**Product**
A self-driving field rover that finds weeds between rows of sugarcane and sprays herbicide only on them.

**Who needs it**
A start-up that sells weed control to cane growers. Its first rovers must work in growers' fields this season. It expects to move and swap equipment after the first weeks, using hand tools.

**Volume**
Two a year.

**Work**
- Carry 68 litres (68 kg) of spray mix and work at 0.75 m/s.
- Treat a 1.9 m swath, even when 50 mm off line, in strips switched singly and no wider than 130 mm.
- Put at least 350 L/ha on treated ground.
- Follow a mapped route within 50 mm.
- Turn on the spot and shift sideways at row ends.
- Climb a 20 % slope of loose soil with a full tank, and hold there without power.
- Keep all wheels loaded with one on a 60 mm clod.
- Run two hours on a charge.

**Fit**
- Rows are 1.5 m apart: at most 1.1 m wide below 0.7 m height, wheels straight.
- Cane up to 0.7 m tall passes under anything wider.
- Ground clearance: 280 mm.
- For transport: a 2.5 x 1.7 m trailer bed, a 2.1 m shed door, at most 300 kg dry.
- Carry the buyer's two positioning antennas, at least 0.6 m apart with open sky: 234 mm across and 1.1 kg; 174 mm and 0.7 kg. Both have 5/8-11 UNC sockets, 21 mm deep.

**Surroundings and safety**
- Dust, mud, rain and herbicide splashes.
- Emergency stop to ISO 13850, within reach on every side and by radio; restart only by a deliberate act.
- A dead rover can be towed.

**Maker**
A farm-machinery prototype shop with machining, welding, sheet-metal and electrical benches, and suppliers of castings, mouldings, rubber, gears, coatings and circuit boards.

**Design reasoning**

**What the field asks of each wheel**

At the mass limit the rover weighs 300 + 68 = 368 kg, or 3,610 N: 903 N a wheel if shared evenly. I take 910 N as the side force too, as when a tyre slides against a rut with a friction of one.

On loose soil I assume a rolling resistance of 0.15. A 20 % slope then asks 3,610 x (0.196 + 0.147) = 1,240 N, or 310 N a wheel. On a tyre of 143 mm radius that is 44 N m.

**Moving sideways decides the running gear**

Skid steering cannot shift sideways, and neither can two steered wheels. So all four wheels are driven and steer 90 degrees each way. Each steering axis passes through the middle of its tyre, so driving force does not try to turn the wheel.

A rigid chassis would lift a wheel on a clod. A pivoting beam axle would cross the body at axle height, 143 mm above ground, against the 280 mm asked. Four separate arms leave the middle open.

**A frame that can be changed**

A welded frame has no screws to loosen, but moving a pump or camera would mean cutting it. I choose bolted 6063-T6 slot profile: 45 x 90 mm for main members, 45 x 45 and 30 x 30 elsewhere. Two trussed side frames stand 825 mm apart, in line with the wheels. Each arm and shock sits inside its side frame, between pairs of 6.35 mm 6061 gussets, so their loads enter both faces.

Batteries lie in front and the tank behind. The bottom rails clear the ground by 325 mm.

**Arms that take a side blow**

The tyre's contact point lies 364 mm along and 536 mm below the arm's pivot: 648 mm away. A side force of 910 N tilts the pivot with 590 N m. Play in a plain bush would be magnified at the tyre, so two preloaded 32007 X taper roller bearings stand back to back. Their load lines are 36 mm apart, and the worst row sees about 18.5 kN against a static rating of 54.

The arm is milled from 6061. Its tongue is 19 x 60 mm. Sideways bending there is 910 N x 407 mm / 3,610 mm³ = 103 MPa; with twist I estimate 150 of the 240 at which 6061-T6 yields, so the beam runs into the tongue on a 30 mm radius. Two cheeks with dowels and through bolts join it to the steering housing.

The spring has 10 mm wire, a 60 mm mean diameter and 4.5 coils: about 102 N/mm. At a lever ratio of 0.42 that is 18 N/mm at the wheel. A 60 mm clod under one wheel moves each suspension about 15 mm, changing its load by 270 N of 903. Total travel is just under 70 mm.

**Wheel drives that hold the slope**

An in-line planetary drive would waste less power. But behind the fork leg, a 216 mm motor and about 100 mm of gearbox would reach 396 mm inboard, leaving some 33 mm between opposite drives. A worm reducer with its motor upright leaves a channel of about 260 mm, and with the motor's brake it holds at rest.

The motor gives 2.39 N m x 30 x 0.72, just over 51 N m at the wheel, against 44 needed. At 1,500 rpm the wheel turns at 50 rpm: 0.75 m/s. Peaks are held to the reducer's 130 N m.

A 6205 bearing in the fork leg carries the 25 mm axle 70 mm from the tyre's middle. Wheel load and side force together give (903 x 70 + 910 x 143) N mm / 1,534 mm³ = 126 MPa. The shoulder beside the bearing may raise that 2.5 times, to 315, still below the 400 or so that quenched and tempered 42CrMo4 endures in turning. The hub runs on bushes, driven by a cap on a hexagon. Turning the cap round frees the wheel for towing.

**Steering in the space above the tyre**

Turning a standing tyre takes roughly 903 N x 40 mm = 36 N m at a friction of one. A 400 W motor and an 80:1 strain wave set give 1.27 x 80 x 0.6 = 61 N m. A crossed roller ring of 70 x 100 mm carries the wheel's loads past the gearing. A pin in an open rebate stops the fork at 95 degrees outward and 91 inward.

**Seeing and spraying**

Three cameras look ahead from the front rail. The nozzles are about 2.1 m behind them, giving the computer at least 2.8 s at full speed.

A 1.9 m swath with 50 mm of drift each way needs 2.0 m. At a 114 mm pitch that takes 18 valves; with one on the centreline it becomes 19, covering 2,166 mm. A one-piece boom would overhang the trailer, so it hinges 620 mm from the middle. Nozzle tips are 820 mm high, above the cane.

At 0.2 L/min each, the valves take 3.8 L/min; the pump gives 5.3 at 2.8 bar. Liquid passes a strainer, pump and regulator to the middle pipe, then jumper hoses to the wings. The tank drains from a sump.

**Power, cables and stopping**

Two 24 V, 60 Ah packs in series hold 2.88 kWh. All drives at rated torque take 116 A, and 300 A at most for 3 s. A breaker, two contactors and four 80 A fuses feed the drivers. Stop buttons stand on all four sides; a safety relay also takes the radio stop and needs a reset button.

Each corner's two motor cables rise beside the arm pivot. The drive cable leaves a saddle on the steering axis, so steering only swings its free loop. Computer and spray board sit under a hood with leads entering from below.

**Making two a year**

No moulding or casting tool can be justified for two rovers, so cast brackets are bought. Profiles are sawn and drilled in jigs; plates are laser-cut; arms, fork heads and legs are milled; round parts are turned. Hood and cable holders are printed in PA12. Motors, reducers, bearings, wheels, shocks, tank and valves are bought.

**Building and reaching things**

Deck, shelf, tank and cabinet come first, then side frames, camera frame, pump and boom. Each corner is built on the bench and pushed sideways into its inner gussets; the outer ones close over it. Masts and batteries follow, then hood and tank lid. Service reverses the last steps.

**Check against the brief**

- Tank, 68 litres: met, about 71 to the neck's rim. Speed, 0.75 m/s: met by gearing.
- Swath: met by calculation in width, 2,166 mm, but not yet without gaps, as the next point shows; to be tested for gaps between the narrow fans that the strips need.
- Strips: met by calculation, to be tested. The valves switch singly every 114 mm, but from 820 mm up a 15-degree fan would wet about 216 mm of ground. That is the price of nozzles above the cane. So the tips are of 8 degrees: 2 x 820 mm x tan 4° = 115 mm. They may have to be made specially, and their spread tested. Their fans overlap by only 1 mm, and part once the boom sinks 5 mm. So the angle must grow to about 8.5 degrees, which isn't in the model yet: 122 mm wide, closed down to a height of 767 mm, and 365 L/ha from one valve. The test must also look for gaps as the boom rocks.
- Dose: met by calculation, 390 L/ha with neighbouring valves open. One valve alone gives 0.2 L/min / (45 m/min x 0.115 m), or 386 L/ha; with a 15-degree fan it would be some 206.
- Route within 50 mm: to be tested.
- Turning and sideways travel: met in geometry. Turned inward, the drive motor clears the arm by only 5.5 mm at 90 degrees, and by less than 2 mm at the stop. Play in the reducer's screw holes can use 1.3 mm of that, so the reducer must be tilted away from the arm before its screws are tightened, and the gap measured.
- Slope: motor torque met, 51 against 44 N m; grip and holding to be tested.
- Clod: met by calculation.
- Two hours: to be tested; the packs allow 1.4 kW on average.
- Width: met, 1,005 mm over the steering housings. Cane height: met, 820 mm.
- Ground clearance: met under the frame, 314 mm at the screws of the tow plate; missed under the wheel reducers, 71 mm. Any drive at axle height, 143 mm, would miss it. Will the buyer accept 71 mm beside the wheels? If not, the wheels need a radius of at least 280 + 72 = 352 mm, with new forks, arms, gearing and frame, and by the sum below only 300 - 277 = 23 kg is left for what they add.
- Transport: met, about 2.18 m long, 1.54 m wide folded and 1.83 m high.
- Dry mass: to be tested. The budget is 245 kg, but a piece-by-piece sum is nearer 277, so it must be weighed.
- Antennas: met, 748 mm apart, with no other part of the rover above them.
- Changing equipment: met with hand tools for what moves along its slot. The slot nuts go in from a profile's end, so a new place on a closed slot needs nuts that swivel in; a bag of them, not in the model, is to come with each rover.
- Weather, herbicide and ISO 13850: to be tested. The stop boxes are yellow, the background that the standard asks for behind a red button.
- Towing: to be tested. Chocking the rover and reversing four caps frees the wheels, but the steering has no brake to hold it straight without power. So an M10 x 25 screw of class 8.8, put in from below beside the tyre, locks each fork head to its housing. A stone that catches a tyre's edge with 910 N, 50 mm from the steering axis, puts about 810 N on the screw, 56 mm from it: 810 N x 12 mm / 53 mm³ = 183 MPa, and the screw yields at 640. Left in by mistake, it sees about 520 at the steering's peak of 130 N m. Freed wheels can't brake, so the rover is towed by a rigid drawbar, pinned to a plate under the front of the frame. The 1,240 N of the slope are 310 N on each of the plate's four screws. Drawbar and locking screws are to come in the box; the drawbar has yet to be drawn. Locked straight, the tyres scrub sideways in a turn, so the test must include one. It must also show that a jacked-up wheel can be turned straight by hand.
- In the field this season: not shown; delivery times must be asked for first, above all for the special tips.

The wings fold forward only. A post caught at the tip would bend the hinge from about 0.8 kN by estimate, so they are folded near posts. A person would take the same push, so the wings need a breakaway that lets them swing back at a far lower force, yet to be worked out. The model that follows doesn't have it; the breakaway, the trial of the tips and the buyer's answer on ground clearance hold up its release. At full bump the front motor adaptors clear the battery rails by about 10 mm. Hard pulling or braking can push the arms to their stops, so the drivers ramp speed over 0.5 s. An emergency stop has no such ramp: the shocks' rubber stops must catch the arms, which the first trial has to prove.

design.py (build123d, millimetres) builds the pieces and their assembly, and ends with product, the parts list, where each made piece names the folder of its shop programs. Its other words: bodies: what moves as one, the first standing still; joins: how the copies of a body hold; joints: a tree, each at 0 in the pose drawn; stops: copies that meet at the end of a range; loops: pins that close a linkage; couples: gears, screws, belts and cables; rolls: how it runs on the floor; springs: their two ends; cables: drawn only; order: each copy with the way it comes from, and how far; show: about six seconds of the product at work; along: threaded on before the wire is fixed; carries: the load of its use; yearly: how many are made in a year; spec: the ratings, loads, sizes and flows of such a product; drives: what moves each axis; tools: tool points with their payload. Part 1 of 5:

FILE: design.py
"""Spot-spraying field rover: four driven and steered wheels on sprung arms, a tank, and a boom of 19 valves.

x runs across the body, -y is the front, z is up. The origin lies on the floor between the wheels.
"""

import math
from collections import defaultdict

from build123d import *


ADD, CUT, COMMON = Mode.ADD, Mode.SUBTRACT, Mode.INTERSECT
X, Y, Z = Vector(1, 0, 0), Vector(0, 1, 0), Vector(0, 0, 1)
SIDES = (1, -1)


def sin(degrees):
    return math.sin(math.radians(degrees))


def cos(degrees):
    return math.cos(math.radians(degrees))


def tan(degrees):
    return math.tan(math.radians(degrees))


def ring_of(circle, count, start=0):
    """Points evenly spaced on a pitch circle."""
    return [(circle / 2 * cos(start + k * 360 / count), circle / 2 * sin(start + k * 360 / count)) for k in range(count)]


# ---------------------------------------------------------------- Threads, stock and fits
PITCH = {3: 0.5, 4: 0.7, 5: 0.8, 6: 1, 8: 1.25, 10: 1.5, 12: 1.75}
TAP_DRILL = {3: 2.5, 4: 3.3, 5: 4.2, 6: 5, 8: 6.8, 10: 8.5}
CLEAR = {3: 3.4, 4: 4.5, 5: 5.5, 6: 6.6, 8: 9, 10: 10.5, 12: 12.5}
RUN_OUT = 4  # pitches of drilled hole under a thread
COUNTERBORE = (15, 9)  # for an M8 cap screw: across, deep
COUNTERSINK = 18  # for an M8 ISO 10642 screw
SLIP, CENTRING, LEAD_IN = 0.04, 0.01, 0.5  # play on the diameter: of a running or plain pilot, and of one that must run true
PIN_PLAY, CLOSE_HOLE = 0.02, 8.4  # round a dowel in the piece that comes off; ISO 273 fine for M8
BUSH_PRESS, PIN_PRESS, SEAL_PRESS = 0.045, 0.03, 0.25  # interference on the diameter
SHEET, PLATE = 3.04, 6.35

# ---------------------------------------------------------------- Slot profiles, 8 mm slot and M8 core
P, SMALL = 45, 30
SLOT_MOUTH, CORE_TAP = 8.2, 30
CROSS_HOLE, TIE_BORE = CLEAR[8], 14  # a tie screw's head goes down to the floor of the slot, and bears on the core
# cell, cells, lip, half width of the cavity, its shoulder, half width of its floor, floor, corner radius
DOUBLE = (P, 2, 3, 10, 11.5, 5.5, 7, 3)
SINGLE = (P, 1, 3, 10, 11.5, 5.5, 7, 3)
LIGHT = (SMALL, 1, 2.2, 8, 10, 3.8, 5.8, 2)
TIE_DEPTH = P / 2 - SINGLE[6]
VOID = (11.7, 20.8)  # the corner voids of the 45 profiles, from and to

# ---------------------------------------------------------------- Chassis
TRACK, WHEELBASE = 825, 1220
SIDE_X, STEER_Y = TRACK / 2, WHEELBASE / 2
INNER_X, OUTER_X = SIDE_X - P / 2, SIDE_X + P / 2
LOW_Z, TOP_Z = 370, 925  # middles of the bottom and top rails
FLOOR_Z, ROOF_Z = LOW_Z + P, TOP_Z - P
DECK_Z = FLOOR_Z + SHEET
LOW_END, TOP_REAR, TOP_NOSE, NOSE_MITRE = 345, 515, -502, 60
DECK_BEAM_Y, REAR_BEAM_Y = LOW_END - P / 2, TOP_REAR - P / 2
STRUT_FOOT, STRUT_ANGLE = 59, 60
SPINE_X, BATTERY_FRONT = 127.5, -695  # battery rails, tank rails, rear posts and braces
REAR_POST_Y, REAR_FACE = TOP_REAR + P / 2, TOP_REAR + P
POST_X, SHELF_RAIL_Z = 336, 730
SHELF_Z = SHELF_RAIL_Z + SMALL / 2


def on_strut(along, across):
    """(y, z) of a point on a strut, measured from the middle of its foot."""
    return STRUT_FOOT + along * cos(STRUT_ANGLE) + across * sin(STRUT_ANGLE), FLOOR_Z + along * sin(STRUT_ANGLE) - across * cos(STRUT_ANGLE)


# Gussets, as (y, z) or (y, z, corner radius)
PIVOT, SHOCK_TOP = (246, 536), (385, 838)
PIVOT_GUSSET = [(146, 647, 4), (41, 470, 4), (123, 326, 4), (224, 326, 10), (158, 492, 45), (408, 492, 44)]
PIVOT_STRUT_HOLES = [on_strut(52 + 56 * k, s * P / 2) for k in range(4) for s in SIDES]
PIVOT_RAIL_HOLES = [(y, LOW_Z + s * P / 2) for y, s in ((124, 1), (188, 1), (136, -1), (198, -1))]
SHOCK_GUSSET = [(161, 950, 4), (178, 970, 4), (335, 970, 4), (421, 818, 18), (335, 818, 6), (304, 757, 6), (272, 757, 6)]
SHOCK_STRUT_HOLES = [on_strut(along, s * P / 2) for along, s in ((438, -1), (498, -1), (424, 1), (486, 1))]
SHOCK_RAIL_HOLES = [(y, TOP_Z + s * P / 2) for y, s in ((189, 1), (250, 1), (204, -1), (262, -1))]

# ---------------------------------------------------------------- Camera frame
UPRIGHT_Y, UPRIGHT_Z = -670, (645, 1275)
CROSS_RAIL_Y, CROSS_RAIL_Z = UPRIGHT_Y - P, (907, 1230)
HEAD_RAIL_Z = UPRIGHT_Z[1] - P / 2
SENSOR_Y, SENSOR_LENGTH, SENSOR_TILT = -853, 1190, 45
SENSOR_Z = CROSS_RAIL_Z[1] - P * sin(SENSOR_TILT)
SENSOR_UP, SENSOR_BACK = Vector(0, -sin(SENSOR_TILT), cos(SENSOR_TILT)), Vector(0, cos(SENSOR_TILT), sin(SENSOR_TILT))
CAMERA_X = (-565, 0, 565)
SHELF_FRONT = UPRIGHT_Y + P / 2
BRACKET, BRACKET_WALL = 43, 6
# A bracket on each side clasps the upright above and below the shelf beam, and lies keyed in the shelf rail's slot
# The drives' rated pull against the sensor rail, 335 N m a side, is then 4.7 kN on a screw, 2.6 kN on a tongue and 140 MPa in the bracket.
FRAME_LEG, FRAME_TONGUE, FRAME_LEG_SCREWS = (160, 9), (30, SLOT_MOUTH - 0.1, 2), (90, 114)  # long, thick; long, wide, high
FRAME_REACH, FRAME_EAR, FRAME_EAR_SCREW = SIDE_X - POST_X - SMALL / 2, (24, 12, 84), 30  # to the upright's slot; wide, thick, high
FRAME_WINDOW, FRAME_WINDOW_AT, FRAME_FILLET = 26, (28, 28), 10  # the cameras' leads pass it

# ---------------------------------------------------------------- Boom
BOOM_FRONT, BOOM_HALF, HINGE_X = 1137, 1080, 620
BOOM_Y, SUPPORT_Z = BOOM_FRONT + P / 2, TOP_Z + P / 2
BRACE_ANGLE = 35
BRACE_Z = TOP_Z - P / 2 - (BOOM_FRONT - P / 2 - REAR_FACE) * tan(BRACE_ANGLE)  # where it meets the rear post
BRACE_POST_HOLES = [(REAR_POST_Y, BRACE_Z + s * 25) for s in SIDES]
BRACE_HOLES = [(REAR_FACE + k * cos(BRACE_ANGLE), BRACE_Z + k * sin(BRACE_ANGLE)) for k in (40, 95)]
BRACE_PLATE = [(518, 470, 6), (562, 470, 6), (668, 562, 6), (642, 598, 6), (578, 558, 6), (518, 558, 6)]
HINGE_REACH, HINGE_KNUCKLE, HINGE_LEAF, HINGE_HOLES, HINGE_GAP = 75, 24, (4, 58), (17, 45), 0.5
HINGE_SHEET, HINGE_BEND, HINGE_HEIGHT, FRICTION_WASHER = 4.76, 4.8, 106, 2.5
WING_HINGE_HEIGHT = HINGE_HEIGHT - 2 * HINGE_SHEET - 2 * FRICTION_WASHER
HINGE_SPACER = (22.225, 4.8, WING_HINGE_HEIGHT - 2 * HINGE_SHEET)  # tube, wall, length
WING_LENGTH = BOOM_HALF - HINGE_X
WING_FOLD = math.degrees(math.atan2(HINGE_REACH, WING_LENGTH) + math.acos((OUTER_X - HINGE_X) / math.hypot(HINGE_REACH, WING_LENGTH)))
VALVE_PITCH, BOOM_VALVES, WING_VALVES = 114, 11, 4
PIPE_D, PIPE_WALL, PIPE_PORT, PIPE_END = 22.225, 1.6, 9.5, 40  # clamp-on nozzle bodies take a 3/8 inch port
PIPE_AT = (72, -14)  # behind and below the middle of the boom's underside
EYELET, EYELET_SCREW, EYELET_TAP, EYELET_SLIT, STRAP_T = (26, 46, 18), 18, 11, 0.8, (4, 6)  # wide, high, deep; the strap's hoop and ears
PORT_SEAL, SEAL_SQUEEZE = (14, 2.4), 0.4  # across, and thick at its thinnest
PIPE_CAP = (38, 26, 6)  # across, how far the pipe goes in, end wall
WING_PIPE_X = (BOOM_VALVES + WING_VALVES) / 2 * VALVE_PITCH
BOOM_PORTS, WING_PORTS = [k * VALVE_PITCH for k in (1.5, 3.5, -3.5)], [0]  # the feed, and the hoses to the wings

# ---------------------------------------------------------------- Swing arm and shock
ARM_ANGLE, DROOP, BUMP = 30, 4, 6.5  # 67 mm at the wheel
ARM_HUB, ARM_DEPTH, ARM_LUG = 96, 60, 14
HUB_W, BEAM_W, TONGUE_W, LUG_W = P - 2, 34, 19, 20
LUG_AT, LUG_STEP, HUB_BOSS = (148, 52), ARM_DEPTH / 2 + 3, ARM_HUB - 1  # along and above the arm
CHEEK_START, TONGUE_START, CHEEK_T, SPLICE_GAP = 176, 175.5, 7.94, 0.5
TONGUE_FILLET = 30  # the beam runs out into the tongue: 150 MPa under a side force of 910 N, and 60 reversing at rated pull
# The splice: in each tongue two dowels, 53 or more apart, take the wheel's 500 N m at 85 MPa, and two through bolts clamp the cheeks.
ARM_HOLES, ARM_DOWELS, SPLICE_DOWEL = [(190, -17), (222, 17)], [(190, 17), (232, -17)], (10, 35)
# The pivot: a side force of 910 N at the tyre tilts it with 590 N m. Two taper roller bearings stand back to back, their load lines 36 apart.
# With the thrust and the spring's reaction a row takes 18.5 kN (54 kN static rating); its cup presses the hub with 21 MPa, and a spigot its gusset with 96.
PIVOT_BEARING, PIVOT_CUP, PIVOT_RACE = (35, 62, 18), 14, (50.6, 17)  # 32007 X; the cup's width; its raceway's small end and angle
PIVOT_SEAT, PIVOT_SHOULDER = PIVOT_BEARING[1] - BUSH_PRESS, (54, 6)  # between the cups, where both cages stand proud: bore, wide
PIVOT_PAIR, PIVOT_PRELOAD = 2 * PIVOT_BEARING[2] + PIVOT_SHOULDER[1], 0.04  # the journal is faced so much shorter than its measured pair, and the bolt closes the gap
PIVOT_SPIGOT, PIVOT_COLLAR, PIVOT_BORE = (20, 6), (44, (P - PIVOT_PAIR) / 2), 12.2
PIVOT_RING, PIVOT_GROOVE = (70, 4), (5.2, 2.4)  # an O-ring between hub and gusset keeps the grease in; its groove wide, deep
LUG_BUSH, SHOCK_EYE, CLEVIS_GAP = (14, 16), 16, LUG_W + 0.5
EYE_SLEEVE, LUG_SLEEVE = (10.2, SHOCK_EYE - SLIP, P), (10.2, LUG_BUSH[0] - SLIP, CLEVIS_GAP - 0.08)  # bore, outside, length


def on_arm(along, above, lift=0):
    """(y, z) of a point on an arm that is lifted by so many degrees."""
    return PIVOT[0] + along * cos(ARM_ANGLE - lift) + above * sin(ARM_ANGLE - lift), PIVOT[1] - along * sin(ARM_ANGLE - lift) + above * cos(ARM_ANGLE - lift)


SHOCK_FOOT = on_arm(*LUG_AT)
SHOCK_LENGTH = math.dist(SHOCK_TOP, SHOCK_FOOT)
DROOP_STROKE = math.dist(SHOCK_TOP, on_arm(*LUG_AT, -DROOP)) - SHOCK_LENGTH
BUMP_STROKE = SHOCK_LENGTH - math.dist(SHOCK_TOP, on_arm(*LUG_AT, BUMP))
SHOCK_HEAD, UPPER_SEAT, SHOCK_GLAND, LOWER_SEAT = 78, 172, 205, 42  # from the upper eye, but the lower seat from the lower eye
SPRING_WIRE, SPRING_D, SPRING_COILS, SPRING_SAG = 10, 70, 4.5, 13
SPRING_LENGTH = SHOCK_LENGTH - UPPER_SEAT - LOWER_SEAT

# ---------------------------------------------------------------- Steering head
HOUSING_Z, HOUSING_H, HOUSING_D, CAVITY_D = 336, 75, 180, 150
LID_Z, HOUSING_RELIEF = HOUSING_Z + HOUSING_H, (132, 17, 12)  # a groove in the underside saves weight: inside, wide, deep
NOSE = (104, 150)  # the tongue, from and to
NOSE_HOLES, NOSE_DOWELS = [(129, z) for z in (27, 48)], [(137, z) for z in (11, 64)]
CHEEK_END = 116
ARM_END = (STEER_Y - NOSE[1] - SPLICE_GAP - PIVOT[0]) / cos(ARM_ANGLE)
RING = (70, 100, 13)  # crossed roller ring RB7013
SEAL = (80, 95, 8)  # lip seal ISO 6194
RING_Z, WEB_D, PINCH = 11, 90, 0.15  # both seats are shorter than the ring by PINCH, so that the screws clamp it
CAVITY_Z = RING_Z + RING[2] - PINCH
CLAMP_D, CLAMP_T, CLAMP_HOLES = 130, PLATE, ring_of(114, 6, 0)
LID_HOLES, LID_T, LID_SPIGOT, LID_BORE = ring_of(165, 12, 15), 8, 11, 64  # the wave generator passes the bore
LID_PILOT = CAVITY_D - 2 * CENTRING  # turned to suit the measured bore of its housing; the two stay a pair
LID_RING, LID_GROOVE = (146, 2), (146.7, 2.7, 5)  # O-ring; its groove across, wide, below the flange
MOTOR_RING, MOTOR_RING_CHAMFER = (70, 1), 1.4  # O-ring, crushed in the corner of the motor's pilot
# The stop pin sweeps a rebate that is open all round the head's rim, so soil falls out of it.
STOP_R, STOP_PIN, STOP_DEPTH, STOP_REBATE = 56, 8, 12, (49, 7, 6.5)  # the rebate's inner radius, depth and corner radius
STEER_RANGE, STOP_MARGIN = 90, (5, 1)  # degrees to the stop: outward, as the rover drives sideways, and inward, where the drive motor nears the arm
STOP_ANGLE, STOP_SHIFT = STEER_RANGE + sum(STOP_MARGIN) / 2, (STOP_MARGIN[0] - STOP_MARGIN[1]) / 2
# For towing, a loose M10x25 screw goes up through each fork head into its housing, and holds the fork straight. The housing has a socket for either side.
TOW_LOCK, TOW_SOCKETS, TOW_SOCKET_DEPTH = ring_of(2 * STOP_R, 1, 15), ring_of(2 * STOP_R, 2, 105), 9
HEAD_GAP, HEAD_T, FORK_R, KNEE_R = 2, 17, 65, 32
HEAD_Z = HOUSING_Z - HEAD_GAP
SEAL_SLEEVE = (RING[0] + SLIP, SEAL[0], HEAD_GAP + RING_Z)
SPINDLE_HOLES, SPINDLE_DOWEL, DOWEL = ring_of(50, 6, 30), (25, 0), (6, 20)
DOWEL_SLOT = (DOWEL[0] + 0.02, DOWEL[0] + 1.5, DOWEL[1] / 2 + 0.5)  # wide, long, deep: the pilot centres, the dowel only clocks
FLEX_PILOT, FLEX_HOLES, FLEX_D, FLEX_H, FLEX_BOSS = (40, 1.5), ring_of(30, 8, 0), 63.6, 34, 5.2  # strain wave set, size 25: eight M6 on 30, twelve M4 on 75
SPLINE_D, SPLINE_T, SPLINE_RECESS, SPLINE_HOLES = 85, 10, 2, ring_of(75, 12, 0)
# The set is 37 overall: from the circular spline's near face it is 24 (+0.6) down to the flexspline's seat, and 13 up to the end of the wave generator's hub.
FLEX_DROP, GENERATOR_RISE, GENERATOR_HUB = 24.3, 13, (26, 20.2)
SPLINE_Z = LID_Z - LID_SPIGOT + SPLINE_RECESS - SPLINE_T
FLEX_Z, GENERATOR_Z = SPLINE_Z - FLEX_DROP, SPLINE_Z + GENERATOR_RISE - GENERATOR_HUB[1]
SPINDLE_H, SPINDLE_PILOT, SPINDLE_BORE = FLEX_Z + FLEX_PILOT[1] - HEAD_Z - PINCH, (30, 5), 18
SPINDLE_FLANGE = (82, SPINDLE_H - SEAL_SLEEVE[2] - RING[2] + PINCH)
CLAMP_TAP, LID_TAP, SPLINE_TAP, SPINDLE_TAP, FLEX_TAP, MOTOR_TAP, LEG_TAP = 12, 10, 8, 15, 9, 12, 17  # depths of thread
STEER_RATIO, STEER_SHAFT = 80, (14, 30)

# ---------------------------------------------------------------- Wheel drive; x runs outboard from the middle of the tyre
TYRE_R, TYRE_W, LUG_H, LUGS = 143, 100, 11, 12
RIM_SEAT, RIM_FLANGE, RIM_W, RIM_DISC = 102, 135, 78, (1, 6)
LEG_FACE, LEG_T = -61, 19
LEG_BACK, LEG_H = LEG_FACE - LEG_T, HEAD_Z - TYRE_R
LEG_HOLES, LEG_DOWELS, LEG_HOLE_DROP, KNEE_TOE = (-48, -16, 16, 48), (-32, 32), 10, LEG_FACE + 3
WHEEL_BEARING, BEARING_LIP, BEARING_FLOAT = (25, 52, 15), 2, 0.3  # 6205-2RS; its outer ring floats, since the reducer locates the axle
BEARING_FACE = LEG_FACE - BEARING_LIP
REDUCER_X, WORM_OFFSET, WORM_RATIO = -192, 63, 30  # hollow-shaft worm reducer, size 063
REDUCER_FACE, REDUCER_SHAFT, REDUCER_PILOT, REDUCER_HOLES = 53, 56, 80, ring_of(95, 4, 45)
REDUCER_TOP, ADAPTOR_D, ADAPTOR_T, ADAPTOR_PILOT, ADAPTOR_HOLES = 111, 180, 11, (110, 3), ring_of(130, 4, 45)  # IEC 71 B5 pilot and circle
MOUNT_D, MOUNT_WEB, MOUNT_L = 115, 10, LEG_BACK - REDUCER_X - REDUCER_FACE
MOTOR, MOTOR_PILOT, MOTOR_FLANGE, MOTOR_HOLES = 80, (70, 3), 10, ring_of(90, 4, 45)
MOTOR_SEAT, ADAPTOR_BORE, BEARING_SHOULDER = MOTOR_PILOT[1] + 0.5, 40, 45
MOUNT_TOP = MOUNT_L + LEG_T - BEARING_LIP - WHEEL_BEARING[2] - BEARING_FLOAT
DRIVE_MOTOR, STEER_MOTOR, MOTOR_CAP = (175, 216), (112, 153), 78  # to the shoulder, to the top of the cap
DRIVE_SHAFT, SHAFT_KEY = (14, 40), 5  # the IEC 71 B5 input has a bore of 14
AXLE_D, AXLE_COLLAR, AXLE_END_GAP = WHEEL_BEARING[0], (31, 16), 1.5
AXLE_SEAT = AXLE_D + 0.01  # k5, ground
HUB_START, HUB_D, HUB_FLANGE, HUB_PILOT, HUB_HOLES = BEARING_FACE + AXLE_COLLAR[1], 40, (88, 14), (45, 6), ring_of(66, 4, 45)
HUB_END = RIM_DISC[0] + HUB_PILOT[1]
# The worm locks itself at rest, so each hub can be set free. It runs on two bushes, and is driven by the two dogs of a cap on the axle's hexagon.
# To tow, chock the rover, undo the end screw and put the cap back with its dogs outward. At 130 N m the dogs bear 95 MPa and the flats 175.
HUB_BUSH, HUB_FLOAT, DOG_PLAY = (AXLE_D, 28, 20), 0.2, 0.1
DRIVE_CAP, CAP_FLATS, CAP_DOG = (44, 14), 19, (10, 5)  # across, thick; the dogs wide, high
CAP_START, DOG_SLOT = HUB_END + HUB_FLOAT, (CAP_DOG[0] + DOG_PLAY, CAP_DOG[1] + DOG_PLAY)
AXLE_FROM, AXLE_TO, AXLE_NOSE = REDUCER_X - REDUCER_SHAFT + AXLE_END_GAP, CAP_START + DRIVE_CAP[1] - AXLE_END_GAP, 22
KEY, KEYSEAT, KEYWAY = (8, 7, 40), 4, 15.8  # DIN 6885 A
AXLE_SPACER = (AXLE_D + 0.2, 32, BEARING_FACE - WHEEL_BEARING[2] - REDUCER_X - REDUCER_SHAFT)
END_WASHER, AXLE_TAP = (CLEAR[10], 44, 5), 20

# ---------------------------------------------------------------- Batteries, tank and pump
BATTERY, BATTERY_Y = (234, 218, 218), (-559, -337)
BATTERY_HOLES = [(a * 70, b * 75) for a in SIDES for b in SIDES]
BATTERY_STOP, BATTERY_PLAY, BATTERY_STOP_T = (22, 70), 0.3, 9.53  # wide, and long in its arms
BATTERY_STOP_Y = BATTERY_Y[1] + BATTERY[1] / 2 + BATTERY_PLAY
BATTERY_STOP_HOLES = [(s * 100, BATTERY_STOP[0] / 2) for s in SIDES]
SWITCH_AT, SWITCH_HOLES = (-205, -245), [(s * 19, s * 35) for s in SIDES]  # the main switch
EYE_BOLTS = [(s * SPINE_X, y) for s in SIDES for y in (-668, -448)]
# The tow plate, from the front of the battery tie; its wide hole lets the drawbar's 16 mm pin tilt
TOW_PLATE = [(-90, 42, 6), (90, 42, 6), (90, 3, 6), (28, -56, 12), (-28, -56, 12), (-90, 3, 6)]
TOW_EYE, TOW_EYE_AT, TOW_SCREWS = 20, (0, -30), [(x, P / 2) for x in (-70, -25, 25, 70)]
TANK, TANK_Y, TANK_WALL, TANK_NECK, TANK_LID = (430, 375, 445), 262, 5, 360, (400, 898, 942)
TANK_HOLES = [(a * 170, b * 130) for a in SIDES for b in SIDES]
SUMP_AT, SUMP, FLOOR_FALL = (0, 128), (56, 24), 2  # across, deep; the floor falls toward it by so many degrees
DRAIN_THREAD = (20.955, 25.4 / 14, 12)  # G1/2
BULKHEAD_Y, BULKHEAD_HALF = 65, 355
BULKHEAD_SPACER = (15.875, 4.5, BULKHEAD_Y - SMALL / 2)  # tube, wall, length
BULKHEAD_HOLES = [(s * POST_X, z) for s in SIDES for z in (470, 840)]
PUMP_PLATE = (-148, 235, 562, 780)
PUMP_PLATE_HOLES = [(s * SPINE_X, z) for s in SIDES for z in (578, 764)]
PUMP_AT, PUMP_HOLES = (-20, 668), [(a * 45, b * 50) for a in SIDES for b in SIDES]
STRAINER_AT, STRAINER_HOLES, STRAINER_OUT = (195, 632), [(a * 28, 14) for a in SIDES], (0, 14)
REGULATOR_AT, REGULATOR_HOLES = (190, 715), [(0, a * 40) for a in SIDES]

# ---------------------------------------------------------------- Masts
MAST_X, MAST_D, MAST_WALL, MAST_TOP, TEE_Z, TEE_GAP = 374, 25.4, 3, 1510, 1449, 18
FOOT_D, FOOT_BASE, FOOT_H, FOOT_FLOOR, FOOT_SCREWS = 44, (50, 6), 50, 8, (22, 40)
ROD_D, ROD_L, ROD_TOP = 19.05, 320, {1: 1624, -1: 1738}
STUD, STUD_RELIEF = (15.875, 25.4 / 11, 18), (12.5, 4)  # 5/8-11 UNC survey thread
EXTENSION = (28.575, 132)
COLLAR_D, COLLAR_H, COLLAR_GRIP, COLLAR_EAR, COLLAR_SCREW, COLLAR_SLIT = 46, 26, 14, (38, 22), 28, 1.6
CROSS_TUBE_WALL, ANTENNA_PLUG = 1.6, 42

# ---------------------------------------------------------------- Cabinet, behind the bulkhead and beside the tank
# On the panel, u runs rearward from the bulkhead and v outboard from its middle. The hood lifts straight up out of the frame.
PANEL_X, PANEL_Y, PANEL_Z, PANEL_T, PANEL_BEND = -292.5, BULKHEAD_Y + SHEET, 765, 4.76, 7.2
PANEL, PANEL_FLANGE, PANEL_EAR = (390, 147), 52, 442  # long, wide; the height of the front flange; where the rear one ends
PANEL_FRONT_HOLES, PANEL_REAR_HOLES = [(v, 35) for v in (0, -50)], [(REAR_BEAM_Y - PANEL_Y, s * 40) for s in SIDES]
HOOD_AT, HOOD, HOOD_WALL, HOOD_FLANGE = (191, 0), (308, 121, 85), 2.5, (13, 5)
FOAM, GASKET_T, HOOD_FOOT = 3, 2, 7.5  # the foam is squeezed by a third, down to the feet round the screws
HOOD_HOLES = [(s * (HOOD[0] / 2 + 7), 0) for s in SIDES] + [(u, s * (HOOD[1] / 2 + 7)) for s in SIDES for u in (-141, -47, 47, 141)]
COMPUTER_AT, ENTRY_AT, ENTRY_WINDOW, ENTRY_EARS, ENTRY_T = (122, 35), (122, -16), (132, 44), (74, 20), 7
ENTRY_COLUMNS, ENTRY_ROW, ENTRY_WAY = [(k - 3.5) * 16 for k in range(8)], 11, 10.5
BOARD_AT, BOARD, BOARD_T, STANDOFF = (271, 0), (140, 96), 1.6, 8
BOARD_HOLES = [(a * 65, b * 43) for a in SIDES for b in SIDES]
BOARD_PLUGS = {"supply": (-50, 37), "pump": (17, 37), "safety": (38, 39), "flow": (53, 39), "valves": (0, -37), "computer": (48, 10)}
BOARD_PEGS = [(BOARD_PLUGS[plug][0] + a * 3, BOARD_PLUGS[plug][1] + b * 6.17) for plug, a in (("supply", -1), ("pump", 1)) for b in SIDES]  # of two Mega-Fit headers

# ---------------------------------------------------------------- Sealed electric units
EAR_T, EAR_W, SOCKET_L = 3, 16, 4
PLUG_D, PLUG_PITCH, SIGNAL_PLUG = 22, 30, 12  # a power plug is 22 to 24 across, a signal plug an M12
# name: case (x, y, high), screw, its two holes, sockets {name: (place, the way it looks, across)}
UNITS = {
    "Computer": ((125, 44, 46), 4, [(s * 70, 0) for s in SIDES],
                 {**{k: ((x, -7, 46), Z, 11) for k, x in enumerate(ENTRY_COLUMNS)}, "supply": ((ENTRY_COLUMNS[0], 11, 46), Z, 11), "board": ((ENTRY_COLUMNS[-1], 11, 46), Z, 11)}),
    "Servo driver": ((80, 120, 40), 6, [(P / 2, s * 68) for s in SIDES],
                     {key: value for s in SIDES for key, value in ((("motor", s), ((-27, s * PLUG_PITCH / 2, 40), Z, PLUG_D)), (("supply", s), ((-2, s * 60, 22), s * Y, PLUG_D)),
                                                                   (("link", s), ((-29, s * 60, 8), s * Y, SIGNAL_PLUG)), (("bus", s), ((-29, s * 60, 30), s * Y, SIGNAL_PLUG)))}),
    "Fuse block": ((96, 120, 50), 6, [(s * 57, 0) for s in SIDES],
                   {"minus": ((PLUG_PITCH, -40, 0), -Z, PLUG_D), "plus": ((0, -40, 0), -Z, PLUG_D), "unswitched": ((-PLUG_PITCH, -40, 0), -Z, 14), "converter": ((32, 60, 20), Y, 14),
                    **{(s, e): ((s * PLUG_PITCH / 2 - 12, e * 60, 20), e * Y, PLUG_D) for s in SIDES for e in SIDES}}),
    "Contactor": ((60, 70, 62), 6, [(0, s * 44) for s in SIDES], {"in": ((0, -20, 62), Z, PLUG_D), "out": ((0, 20, 62), Z, PLUG_D), "coil": ((-20, 0, 62), Z, SIGNAL_PLUG)}),
    "Safety relay": ((110, 60, 55), 6, [(s * 64, 0) for s in SIDES], {key: ((20 * (k - 2), 0, 55), Z, SIGNAL_PLUG) for k, key in enumerate((1, 0, "side stops", "board", "front stop"))}),
    "Converter": ((100, 80, 40), 6, [(0, s * 49) for s in SIDES], {"in": ((50, -10, 26), X, 12), "computer": ((50, 10, 26), X, 10), "board": ((50, 28, 26), X, 12)}),
    "Stop box": ((64, 64, 46), 6, [(s * 42, 0) for s in SIDES], {s: ((s * 32, 0, 15), s * X, 12) for s in SIDES}),
    "Reset box": ((50, 44, 40), 6, [(s * 35, 0) for s in SIDES], {s: ((s * 25, 0, 15), s * X, 12) for s in SIDES}),
}
FUSE_Z, CONTACTORS_AT, RELAY_AT, CONVERTER_AT, RESET_X = 645, [(-130, -150), (-270, -150)], (-112, -58), (-285, 540), 125
SIDE_STOP_Y, RADIO_X, RADIO_FOOT, RADIO_WHIP = -250, -88, (24, 22, 70), (10, 190)

# ---------------------------------------------------------------- Deck, shelf and knees
HOSE_D, DRIVE_CABLE, STEER_CABLE, LOOM_Z = 17, 14, 12, 642
CLIP_WALL, CLIP_WAY, TWIN_WAY = 1.5, (21, 12), (31, 15)
CLIP_AT, TWIN_AT, HOSE_CLIP_AT = CLIP_WALL + CLIP_WAY[1] / 2, CLIP_WALL + TWIN_WAY[1] / 2, CLIP_WALL + HOSE_D / 2 + 0.5
DECK_HALF, DECK_TONGUE, DECK_REAR, DECK_WAIST, DECK_LIP = 376, 150, (186, 472), 250, 32
DECK_SCREWS = [(x, y) for y in (-DECK_BEAM_Y, 0) for x in (-200, 200)] + [(0, 0)]
RISER, RISER_TOP, FEED_DROP = (POST_X - SMALL / 2 - TWIN_AT, 255), 563, (-195, 100)  # where the motor cables rise, and the drivers' feeds go down
FEED_CLIPS = (-90, 25, 140)
GROMMET_HOLE, GROMMET_BORE = 40, 32
DECK_GROMMETS = [(s * RISER[0], -RISER[1]) for s in SIDES] + [(FEED_DROP[0], -FEED_DROP[1])]
BULKHEAD_GROMMET = (-283, 712)  # for the signal leads
SHELF_HALF, SHELF_REAR = POST_X + SMALL / 2, BULKHEAD_Y - 1
SHELF_SCREWS = [(s * POST_X, y) for s in SIDES for y in (-620, -470, -200)]
KNEE, KNEE_T, KNEE_W, KNEE_HOLE = 60, 5, 28, 40
KNEE_X = POST_X - SMALL / 2 - KNEE_HOLE

BEAM = 2 * INNER_X
# name: section, length, mitres, holes across the short side, holes across the long side, tapped ends
# A hole is (place, the faces from which it is counterbored).
PLUS, MINUS, BOTH, PLAIN = (1,), (-1,), SIDES, ()
POST_TIES = [INNER_X + s * POST_X for s in SIDES]
RAILS = {
    "Top rail": (DOUBLE, TOP_REAR - TOP_NOSE, (NOSE_MITRE, 0), [(-TOP_NOSE, BOTH)], [], ()),
    "Bottom rail": (DOUBLE, 2 * LOW_END, (0, 0), [(LOW_END + k * DECK_BEAM_Y, PLUS) for k in (-1, 0, 1)], [], ()),
    "Strut": (DOUBLE, (ROOF_Z - FLOOR_Z) / sin(STRUT_ANGLE), (90 - STRUT_ANGLE,) * 2, [], [], ()),
    "Post beam": (DOUBLE, BEAM, (0, 0), [], [(z, MINUS) for z in POST_TIES], (0, 1)),
    "Deck beam": (DOUBLE, BEAM, (0, 0), [(INNER_X + s * SPINE_X, MINUS) for s in SIDES], [(z, MINUS) for z in POST_TIES], (0, 1)),
    "Rear beam": (DOUBLE, BEAM, (0, 0), [], [], ()),
    "Battery rail": (DOUBLE, -LOW_END - BATTERY_FRONT, (0, 0), [(P / 2, PLUS)], [], (1,)),
    "Battery tie": (DOUBLE, 2 * SPINE_X - P, (0, 0), [], [], (0, 1)),
    "Tank rail": (DOUBLE, TOP_REAR - LOW_END, (0, 0), [], [], (0, 1)),
    "Boom": (DOUBLE, 2 * HINGE_X, (0, 0), [], [], ()),
    "Boom wing": (DOUBLE, WING_LENGTH, (0, 0), [], [], ()),
    "Rear post": (SINGLE, TOP_Z - LOW_Z + 2 * P, (0, 0), [(z - LOW_Z + P + s * P / 2, PLUS) for z in (LOW_Z, TOP_Z) for s in SIDES], [], ()),
    "Brace": (SINGLE, (BOOM_FRONT - REAR_FACE) / cos(BRACE_ANGLE), (BRACE_ANGLE,) * 2, [], [], ()),
    "Boom support": (SINGLE, BOOM_FRONT - TOP_REAR, (0, 0), [], [], ()),
    "Upright": (SINGLE, UPRIGHT_Z[1] - UPRIGHT_Z[0], (0, 0), [(CROSS_RAIL_Z[1] - UPRIGHT_Z[0], PLUS)], [(z - UPRIGHT_Z[0], BOTH) for z in (SHELF_RAIL_Z, HEAD_RAIL_Z)], ()),
    "Shelf beam": (SINGLE, BEAM, (0, 0), [(z, PLUS) for z in POST_TIES], [], (0, 1)),
    "Head rail": (SINGLE, BEAM, (0, 0), [], [], (0, 1)),
    "Cross rail": (SINGLE, 2 * OUTER_X, (0, 0), [(OUTER_X + s * SIDE_X, PLUS) for s in SIDES], [], ()),
    "Sensor arm": (SINGLE, CROSS_RAIL_Y - P / 2 - SENSOR_Y, (0, SENSOR_TILT), [], [], (0,)),
    "Sensor rail": (SINGLE, SENSOR_LENGTH, (0, 0), [], [], ()),
    "Shelf rail": (LIGHT, -SMALL / 2 - SHELF_FRONT, (0, 0), [], [(-DECK_BEAM_Y - SHELF_FRONT, PLAIN)], (0, 1)),
    "Middle post": (LIGHT, ROOF_Z - DECK_Z, (0, 0), [(SHELF_RAIL_Z - DECK_Z, PLAIN)], [], (0, 1)),
    "Front post": (LIGHT, SHELF_Z - SMALL - DECK_Z, (0, 0), [], [], (0, 1)),
    "Cable post": (LIGHT, RISER_TOP + 22 - FLOOR_Z, (0, 0), [], [], (0,)),  # holds the rear motors' cables as the front posts do
}


# ================================================================ Features
def outline(points, plane=Plane.XY):
    """A sketch through corners (u, v) or (u, v, radius)."""
    if sum(a[0] * b[1] - a[1] * b[0] for a, b in zip(points, points[1:] + points[:1])) < 0:
        points = points[::-1]
    with BuildSketch(plane) as sketch:
        Polygon(*[p[:2] for p in points], align=None)
        for u, v, radius in (p for p in points if len(p) == 3):
            fillet(sketch.vertices().sort_by_distance((u, v, 0))[0], radius)
    return sketch.sketch


def turned(points, mode=ADD, at=(0, 0, 0), axis=Z):
    """Revolves corners (diameter, height) about an axis."""
    revolve(outline([(p[0] / 2, *p[1:]) for p in points], Plane(at, X, X.cross(axis))), Axis(at, axis), mode=mode)


def block(x0, x1, y0, y1, z0, z1, mode=ADD):
    with Locations(((x0 + x1) / 2, (y0 + y1) / 2, (z0 + z1) / 2)):
        Box(abs(x1 - x0), abs(y1 - y0), abs(z1 - z0), mode=mode)


def rods(d, starts, way, length, mode=ADD):
    with Locations(*[Plane(start, z_dir=way) for start in starts]):
        Cylinder(d / 2, length, align=(Align.CENTER, Align.CENTER, Align.MIN), mode=mode)


def discs(d, z0, z1, at=((0, 0),), mode=ADD):
    rods(d, [(x, y, min(z0, z1)) for x, y in at], Z, abs(z1 - z0), mode)


def holes(d, z0, z1, at=((0, 0),)):
    discs(d, z0, z1, at, CUT)


def tapped(size, starts, way, depth):
    """Blind threads, with the drilled run-out under them."""
    rods(size, starts, way, depth, CUT)
    rods(TAP_DRILL[size], starts, way, depth + RUN_OUT * PITCH[size], CUT)


def level(points, z):
    return [(x, y, z) for x, y in points]


def bush(bore, outside, length):
    """A plain sleeve with lead-ins, standing on z = 0."""
    c = LEAD_IN
    with BuildPart() as part:
        turned([(bore + 2 * c, 0), (outside - 2 * c, 0), (outside, c), (outside, length - c), (outside - 2 * c, length), (bore + 2 * c, length), (bore, length - c), (bore, c)])
    return part.part


def tube(d, wall, length):
    with BuildPart() as part:
        discs(d, 0, length)
        holes(d - 2 * wall, 0, length)
    return part.part


def plate(corners, thickness, drilled):
    """A flat plate about z = 0; drilled: {diameter: points}."""
    with BuildPart() as part:
        extrude(outline(corners), thickness / 2, both=True)
        for d, points in drilled.items():
            holes(d, -thickness, thickness, points)
    return part.part


def rectangle(x0, x1, y0, y1, *radius):
    return [(x0, y0, *radius), (x1, y0, *radius), (x1, y1, *radius), (x0, y1, *radius)]


def both_sides(half):
    return half + [(p[0], -p[1], *p[2:]) for p in reversed(half)]


def about(origin, points):
    return [(p[0] - origin[0], p[1] - origin[1], *p[2:]) for p in points]


def moved(origin, points):
    return [(p[0] + origin[0], p[1] + origin[1]) for p in points]


# ================================================================ Profiles
def profile_section(cell, cells, lip, cavity, shoulder, floor_half, floor, radius):
    """The corners of a slot profile, those of its voids, and the middles of its cores."""
    half, mouth = cell / 2, SLOT_MOUTH / 2
    cores = [((k - (cells - 1) / 2) * cell, 0) for k in range(cells)]
    side = [(mouth, half), (mouth, half - lip), (cavity, half - lip), (cavity, shoulder), (floor_half, floor)]
    slot = side + [(-u, v) for u, v in reversed(side)]
    end = cores[-1][0]
    upper = [(end + v, -u) for u, v in slot] + [(end + half, half, radius)] + [(x + u, v) for x, _ in reversed(cores) for u, v in slot] + [(-end - half, half, radius)]
    corners = upper + [(-p[0], -p[1], *p[2:]) for p in upper]
    near, far = VOID
    void = [(near, near), (far, near), (far, far - 1.5), (far - 1.5, far), (near, far)]
    voids = [[(a * (end + u), b * v) for u, v in void] for a in SIDES for b in SIDES] if cell == P else []
    if cells == 2:
        wall = [(end - near, -far), (end - near, -cavity), (end - floor, -floor_half), (end - floor, floor_half), (end - near, cavity), (end - near, far)]
        voids.append(wall + [(-u, -v) for u, v in wall])
    return corners, voids, cores


def rail(name):
    """A length of slot profile along z, its long side along x."""
    section, length, mitres, across, down, ends = RAILS[name]
    corners, voids, cores = profile_section(*section)
    with BuildPart() as part:
        with BuildSketch(Plane.XY.offset(-2 * P)):
            add(outline(corners))
            for void in voids:
                add(outline(void), mode=CUT)
            with Locations(*cores):
                Circle(TAP_DRILL[8] / 2, mode=CUT)
        extrude(amount=length + 4 * P)
        for z, mitre, keep in zip((0, length), mitres, (Keep.TOP, Keep.BOTTOM)):
            split(bisect_by=Plane((0, 0, z), z_dir=(-tan(mitre), 0, 1)), keep=keep)
        for z, faces in across:
            rods(CROSS_HOLE, [(x, -P, z) for x, _ in cores], Y, 2 * P, CUT)
            for s in faces:
                rods(TIE_BORE, [(x, s * P / 2, z) for x, _ in cores], -s * Y, TIE_DEPTH, CUT)
        for z, faces in down:
            rods(CROSS_HOLE, [(-2 * P, 0, z)], X, 4 * P, CUT)
            for s in faces:
                rods(TIE_BORE, [(s * len(cores) * P / 2, 0, z)], -s * X, TIE_DEPTH, CUT)
        for end in ends:
            rods(8, level(cores, end * length), -Z if end else Z, CORE_TAP, CUT)
    return part.part


def make_top_rail():
    return rail("Top rail")


def make_bottom_rail():
    return rail("Bottom rail")


def make_strut():
    return rail("Strut")


def make_post_beam():
    return rail("Post beam")


def make_deck_beam():
    return rail("Deck beam")


def make_rear_beam():
    return rail("Rear beam")


def make_battery_rail():
    return rail("Battery rail")


def make_battery_tie():
    return rail("Battery tie")


def make_tank_rail():
    return rail("Tank rail")


def make_boom():
    return rail("Boom")


def make_boom_wing():
    return rail("Boom wing")


def make_rear_post():
    return rail("Rear post")


def make_brace():
    return rail("Brace")


def make_boom_support():
    return rail("Boom support")


def make_upright():
    return rail("Upright")


def make_shelf_beam():
    return rail("Shelf beam")


def make_head_rail():
    return rail("Head rail")


def make_cross_rail():
    return rail("Cross rail")


def make_sensor_arm():
    return rail("Sensor arm")


def make_sensor_rail():
    return rail("Sensor rail")


def make_shelf_rail():
    return rail("Shelf rail")


def make_middle_post():
    return rail("Middle post")


def make_front_post():
    return rail("Front post")


def make_cable_post():
    return rail("Cable post")


# ================================================================ Plates and sheet
def pivot_gusset(bore):
    return plate(about(PIVOT, PIVOT_GUSSET), PLATE, {CLEAR[8]: about(PIVOT, PIVOT_STRUT_HOLES + PIVOT_RAIL_HOLES), bore: [(0, 0)]})


def make_pivot_gusset():
    """Ties a strut to the bottom rail; the reamed hole in its lobe carries the swing arm."""
    return pivot_gusset(PIVOT_SPIGOT[0])


def make_shock_gusset():
    """Ties a strut to the top rail, and carries the shock's upper eye."""
    return plate(about(SHOCK_TOP, SHOCK_GUSSET), PLATE, {CLEAR[8]: about(SHOCK_TOP, SHOCK_STRUT_HOLES + SHOCK_RAIL_HOLES), CLEAR[10]: [(0, 0)]})


def make_brace_plate():
    origin = (REAR_FACE, BRACE_Z)
    return plate(about(origin, BRACE_PLATE), PLATE, {CLEAR[8]: about(origin, BRACE_POST_HOLES + BRACE_HOLES)})


PANEL_TIES = [(PANEL_X - v, PANEL_Z + h) for v, h in PANEL_FRONT_HOLES]
POSTS = [(s * POST_X, y) for s in SIDES for y in (0, -DECK_BEAM_Y)]
DECK_KNEES = [(s * KNEE_X, -DECK_BEAM_Y) for s in SIDES]
REAR_DECK_SCREWS = [p for s in SIDES for p in ((s * (DECK_WAIST - 16), DECK_BEAM_Y), (s * SPINE_X, DECK_REAR[1] - 11))]


def make_deck():
    """The floor, with a lipped tongue for the batteries in front and the tank's seat behind."""
    t, (tail, rear) = SHEET, DECK_REAR
    bend = BATTERY_FRONT + 2 * t
    side = [(DECK_TONGUE, bend), (DECK_TONGUE, -LOW_END, 20), (DECK_HALF, -LOW_END, 10), (DECK_HALF, PANEL_Y, 10), (DECK_WAIST, PANEL_Y, 20), (DECK_WAIST, LOW_END, 20), (tail, rear, 10)]
    with BuildPart() as part:
        extrude(outline(side + [(-p[0], *p[1:]) for p in reversed(side)]), t)
        lip = [(bend + t, 0), (BATTERY_FRONT, 0, 2 * t), (BATTERY_FRONT, DECK_LIP), (BATTERY_FRONT + t, DECK_LIP), (BATTERY_FRONT + t, t, t), (bend + t, t)]
        extrude(outline(lip, Plane.YZ), DECK_TONGUE, both=True)
        packs = [p for y in BATTERY_Y for p in moved((0, y), BATTERY_HOLES)]
        holes(CLEAR[8], 0, t, DECK_SCREWS + REAR_DECK_SCREWS + EYE_BOLTS + POSTS + packs + moved((0, TANK_Y), TANK_HOLES))
        units = [p for at in CONTACTORS_AT for p in moved(at, UNITS["Contactor"][2])] + moved(RELAY_AT, UNITS["Safety relay"][2])
        holes(CLEAR[6], 0, t, DECK_KNEES + moved(SWITCH_AT, SWITCH_HOLES) + units + moved((0, BATTERY_STOP_Y), BATTERY_STOP_HOLES))
        holes(GROMMET_HOLE, 0, t, DECK_GROMMETS)
        holes(SUMP[0] + 4, 0, t, moved((0, TANK_Y), [SUMP_AT]))
    return part.part


def make_battery_stop():
    """A fork on the deck; it leads the rear pack in and stops it, at y = 0, over its screws."""
    (wide, reach), inner = BATTERY_STOP, BATTERY[0] / 2 + BATTERY_PLAY
    side = [(inner + wide, wide, 8), (inner + wide, -reach, 3), (inner + 14, -reach, 2), (inner, 35 - reach, 10), (inner, 0, 2)]
    return plate(side + [(-x, y, r) for x, y, r in reversed(side)], BATTERY_STOP_T, {CLEAR[6]: BATTERY_STOP_HOLES})


def make_tow_plate():
    """Lies under the battery tie, and takes the drawbar's pin in front of it."""
    return plate(TOW_PLATE, PLATE, {CLEAR[8]: TOW_SCREWS, TOW_EYE: [TOW_EYE_AT]})


def frame_bracket_plan():
    (long, t), (wide, thick, _), tongue = FRAME_LEG, FRAME_EAR, FRAME_TONGUE[2]
    end = FRAME_REACH + wide / 2
    with BuildSketch() as plan:
        add(outline([(-tongue, 0), (end, 0), (end, thick), (t, thick + end - t, FRAME_FILLET), (t, long), (-tongue, long)]))
        add(outline(rectangle(-4 * FRAME_FILLET, 0, FRAME_TONGUE[0], long - FRAME_TONGUE[0], FRAME_FILLET)), mode=CUT)
    return plan.sketch


def make_frame_bracket():
    """Its leg lies on the shelf rail, x = 0, and its ears on the upright, y = 0; turned over, it serves the other side."""
    (long, t), (wide, thick, high), (_, key, tongue) = FRAME_LEG, FRAME_EAR, FRAME_TONGUE
    with BuildPart() as part:
        extrude(frame_bracket_plan(), SMALL / 2, both=True)
        block(FRAME_REACH - wide / 2, FRAME_REACH + wide / 2, 0, thick, -high / 2, high / 2)
        for s in SIDES:
            block(-tongue, 0, 0, long, s * key / 2, s * SMALL, CUT)
        holes(FRAME_WINDOW, -SMALL, SMALL, [FRAME_WINDOW_AT])
        rods(CLEAR[8], [(FRAME_REACH, 0, s * FRAME_EAR_SCREW) for s in SIDES], Y, thick, CUT)
        rods(CLEAR[6], [(0, y, 0) for y in FRAME_LEG_SCREWS], X, t, CUT)
    return part.part


SHELF_KNEES = [(s * POST_X, -SMALL / 2 - KNEE_HOLE) for s in SIDES]
SHELF_KNEE_BOLTS = [(s * KNEE_X, 0) for s in SIDES]


def make_shelf():
    """Notched round the middle posts."""
    notch, half = SMALL / 2 + 0.5, SHELF_HALF
    side = [(half, SHELF_FRONT + 0.5, 3), (half, -notch, 2), (POST_X - notch, -notch, 1), (POST_X - notch, notch, 1), (half, notch, 2), (half, SHELF_REAR, 3)]
    drilled = {CLEAR[6]: SHELF_SCREWS + SHELF_KNEES + SHELF_KNEE_BOLTS, CLEAR[8]: [(s * POST_X, -DECK_BEAM_Y) for s in SIDES]}
    return plate(side + [(-x, y, r) for x, y, r in reversed(side)], SHEET, drilled)


def make_bulkhead():
    """Keeps spray and splashes from the batteries and the shelf."""
    converter = moved(CONVERTER_AT, [p[::-1] for p in UNITS["Converter"][2]])
    return plate(rectangle(-BULKHEAD_HALF, BULKHEAD_HALF, DECK_Z + 1, ROOF_Z, 6), SHEET, {CLEAR[6]: BULKHEAD_HOLES + converter, CLEAR[8]: PANEL_TIES, GROMMET_HOLE: [BULKHEAD_GROMMET]})


def make_bulkhead_spacer():
    return tube(*BULKHEAD_SPACER)


def make_pump_plate():
    units = moved(PUMP_AT, PUMP_HOLES) + moved(STRAINER_AT, STRAINER_HOLES) + moved(REGULATOR_AT, REGULATOR_HOLES)
    return plate(rectangle(*PUMP_PLATE, 8), SHEET, {CLEAR[8]: PUMP_PLATE_HOLES, CLEAR[6]: units, HOSE_D + 5.5: moved(STRAINER_AT, [STRAINER_OUT])})


def hinge_plan(side):
    """A hinge's flange, from the knuckle round the pin at the origin to the web."""
    near, far = (side * x for x in HINGE_LEAF)
    root = HINGE_REACH - 18
    with BuildSketch() as sketch:
        with BuildLine():
            Polyline((far, root), (far, HINGE_REACH), (near, HINGE_REACH), (near, root))
            knuckle = CenterArc((0, 0), HINGE_KNUCKLE, 158 if side > 0 else 200, 182)
            inner, outer = (knuckle @ 0, knuckle @ 1)[::side]
            Line((near, root), inner)
            Line((far, root), outer)
        make_face()
    return sketch.sketch


def hinge_leaf(side, height, up):
    """An angle whose web lies on the boom and whose flange reaches forward to the pin; up: -1 for its mirror image."""
    t, r, h, reach = HINGE_SHEET, HINGE_BEND, height / 2, HINGE_REACH
    with BuildPart() as part:
        section = [(-reach, h), (reach, h, r + t), (reach, HINGE_GAP), (reach - t, HINGE_GAP), (reach - t, h - t, r), (-reach, h - t)]
        extrude(outline(section, Plane.YZ), reach, both=True)
        extrude(hinge_plan(side), h, dir=Z, mode=COMMON)
        holes(CLEAR[12], 0, h)
        rods(CLEAR[8], [(side * x, reach, P / 2) for x in HINGE_HOLES], -Y, t, CUT)
        if up < 0:
            mirror(about=Plane.XY, mode=Mode.REPLACE)
    return part.part


def make_boom_leaf():
    return hinge_leaf(-1, HINGE_HEIGHT, 1)

def make_mirrored_boom_leaf():
    return hinge_leaf(-1, HINGE_HEIGHT, -1)


def make_wing_leaf():
    return hinge_leaf(1, WING_HINGE_HEIGHT, 1)


def make_mirrored_wing_leaf():
    return hinge_leaf(1, WING_HINGE_HEIGHT, -1)


def make_hinge_spacer():
    return tube(*HINGE_SPACER)


ENTRY_HOLES = moved(ENTRY_AT, [(a * ENTRY_EARS[0], b * ENTRY_EARS[1]) for a in SIDES for b in SIDES])
PANEL_M4, PANEL_M3 = moved(COMPUTER_AT, UNITS["Computer"][2]) + ENTRY_HOLES + moved(HOOD_AT, HOOD_HOLES), moved(BOARD_AT, BOARD_HOLES)
PANEL_RISE = ROOF_Z - PANEL_Z


def make_panel():
    """A tray, its floor at z = 0, that hangs between bulkhead and rear beam; it carries and cools computer and board."""
    t, r, (long, wide), top = PANEL_T, PANEL_BEND, PANEL, PANEL_RISE
    section = [(0, PANEL_FLANGE), (0, -t, r + t), (long, -t, r + t), (long, top - t, r), (PANEL_EAR, top - t), (PANEL_EAR, top), (long - t, top, r + t), (long - t, 0, r), (t, 0, r), (t, PANEL_FLANGE)]
    with BuildPart() as part:
        extrude(outline(section, Plane.XZ), wide / 2, both=True)
        rods(CLEAR[8], [(0, v, h) for v, h in PANEL_FRONT_HOLES], X, t, CUT)
        holes(CLEAR[8], top - t, top, PANEL_REAR_HOLES)
        with BuildSketch():
            with Locations(ENTRY_AT):
                RectangleRounded(*ENTRY_WINDOW, 5)
        extrude(amount=-t, mode=CUT)
        holes(4, -t, 0, PANEL_M4)
        holes(3, -t, 0, PANEL_M3)
    return part.part


def hood_plan(margin):
    """The outline of the hood's walls, so much larger all round."""
    u, v = HOOD[0] / 2 + margin, HOOD[1] / 2 + margin
    return outline(rectangle(-u, u, -v, v, 6 + margin))


def make_hood():
    """A seamless bell, its rim on z = 0; feet under the rim set the squeeze of the gasket."""
    high, (rim, thick) = HOOD[2], HOOD_FLANGE
    with BuildPart() as part:
        extrude(hood_plan(0), high)
        fillet(part.edges().group_by(Axis.Z)[-1], 4)
        extrude(hood_plan(rim), thick)
        extrude(hood_plan(-HOOD_WALL), high - HOOD_WALL, mode=CUT)
        discs(HOOD_FOOT, -GASKET_T, 0, HOOD_HOLES)
        holes(CLEAR[4], -GASKET_T, thick, HOOD_HOLES)
    return part.part


def make_hood_gasket():
    """A closed frame of foam, at its free thickness."""
    with BuildPart() as part:
        extrude(hood_plan(HOOD_FLANGE[0]), FOAM)
        extrude(hood_plan(-HOOD_WALL), FOAM, mode=CUT)
        holes(HOOD_FOOT + 0.3, 0, FOAM, HOOD_HOLES)
    return part.part


def make_spray_board():
    """Switches the valves and the pump, and counts the flow meter."""
    with BuildPart() as part:
        with BuildSketch():
            Rectangle(*BOARD)
        extrude(amount=BOARD_T)
        holes(3.2, 0, BOARD_T, BOARD_HOLES)
        holes(3, 0, BOARD_T, BOARD_PEGS)
    return part.part


# ================================================================ Swing arm
def arm_outline():
    h, slant, (lug_x, lug_y) = ARM_DEPTH / 2, ARM_DEPTH / 2 * tan(ARM_ANGLE), LUG_AT
    with BuildSketch() as sketch:
        Circle(ARM_HUB / 2)
        add(outline([(0, -h), (ARM_END + slant, -h, 2), (ARM_END - slant, h, 2), (0, h)]))
        Polygon((lug_x - ARM_LUG, 0), (lug_x + ARM_LUG, 0), (lug_x + ARM_LUG, lug_y), (lug_x - ARM_LUG, lug_y), align=None)
        with Locations(LUG_AT):
            Circle(ARM_LUG)
        fillet([v for v in sketch.vertices() if abs(abs(v.Y) - h) < 0.01 and v.X < CHEEK_START], 10)
    return sketch.sketch


def make_swing_arm():
    """Along x from its pivot, stepped down from hub to beam, shock lug and tongue; a bearing goes in from each face."""
    top, seat, (bore, land), (wide, deep), r = HUB_W / 2, PIVOT_SEAT, PIVOT_SHOULDER, PIVOT_GROOVE, TONGUE_FILLET
    with BuildPart() as part:
        extrude(arm_outline(), HUB_W / 2, both=True)
        for s in SIDES:
            with BuildSketch(Plane.XY.offset(s * BEAM_W / 2)):
                Rectangle(4 * ARM_END, 2 * ARM_HUB)
                Circle(HUB_BOSS / 2, mode=CUT)
            extrude(amount=s * HUB_W, mode=CUT)
            near, far = s * TONGUE_W / 2, s * 2 * r
            extrude(outline([(TONGUE_START - r, near, r), (2 * ARM_END, near), (2 * ARM_END, far), (TONGUE_START - r, far)], Plane.XZ), ARM_HUB, both=True, mode=CUT)
            block(ARM_HUB, 2 * ARM_END, LUG_STEP, ARM_HUB, s * LUG_W / 2, s * HUB_W, CUT)
            turned(rectangle(PIVOT_RING[0], PIVOT_RING[0] + 2 * wide, s * top, s * (top - deep)), CUT)
        turned(both_sides([(0, top), (seat + 2 * LEAD_IN, top), (seat, top - LEAD_IN), (seat, land / 2), (bore, land / 2)]), CUT)
        holes(LUG_BUSH[1], -HUB_W, HUB_W, [LUG_AT])
        holes(CLEAR[8], -HUB_W, HUB_W, ARM_HOLES)
        holes(SPLICE_DOWEL[0] - PIN_PRESS, -HUB_W, HUB_W, ARM_DOWELS)
    return part.part


CHEEK_ORIGIN = (STEER_Y - NOSE[1], HOUSING_Z)
CHEEK_HOLES, CHEEK_DOWELS = (about(CHEEK_ORIGIN, [on_arm(*p) for p in arm] + [(STEER_Y - r, HOUSING_Z + z) for r, z in nose]) for arm, nose in ((ARM_HOLES, NOSE_HOLES), (ARM_DOWELS, NOSE_DOWELS)))


def cheek(side):
    """Splices the arm to the housing's tongue; side: the face in which the bolts' heads are sunk, if any."""
    h, end = ARM_DEPTH / 2, STEER_Y - CHEEK_END
    corners = [(*on_arm(CHEEK_START, h), 2), (*on_arm(CHEEK_START, -h), 2), (*on_arm(ARM_END - 6, -h), 10), (CHEEK_ORIGIN[0], HOUSING_Z, 4), (end, HOUSING_Z, 2),
               (end, on_arm(0, h)[1] - (end - on_arm(0, h)[0]) * tan(ARM_ANGLE), 6)]
    with BuildPart() as part:
        extrude(outline(about(CHEEK_ORIGIN, corners)), CHEEK_T / 2, both=True)
        holes(SPLICE_DOWEL[0] + PIN_PLAY, -CHEEK_T, CHEEK_T, CHEEK_DOWELS)
        holes(CLEAR[8], -CHEEK_T, CHEEK_T, CHEEK_HOLES)
        if side:
            with Locations(*[Plane((x, y, side * CHEEK_T / 2), z_dir=side * Z) for x, y in CHEEK_HOLES]):
                CounterSinkHole(CLEAR[8] / 2, COUNTERSINK / 2, CHEEK_T, 90)
    return part.part


def make_right_cheek():
    return cheek(1)


def make_left_cheek():
    return cheek(-1)


def make_outer_cheek():
    return cheek(0)


def make_pivot_sleeve():
    """Spans the gussets, a spigot in each, and carries both bearings; the inner gusset's face is z = 0."""
    c, (collar, high), journal = LEAD_IN, PIVOT_COLLAR, PIVOT_BEARING[0] - CENTRING
    spigot, low, shoulder, end = PIVOT_SPIGOT[0] - PIN_PLAY, -PIVOT_SPIGOT[1], high + PIVOT_PAIR - PIVOT_PRELOAD, P + PIVOT_SPIGOT[1]
    with BuildPart() as part:
        turned([(PIVOT_BORE, low), (spigot - 2 * c, low), (spigot, low + c), (spigot, 0), (collar, 0), (collar, high), (journal, high), (journal, shoulder - c), (journal - 2 * c, shoulder),
                (spigot, shoulder), (spigot, end - c), (spigot - 2 * c, end), (PIVOT_BORE, end)])
    return part.part
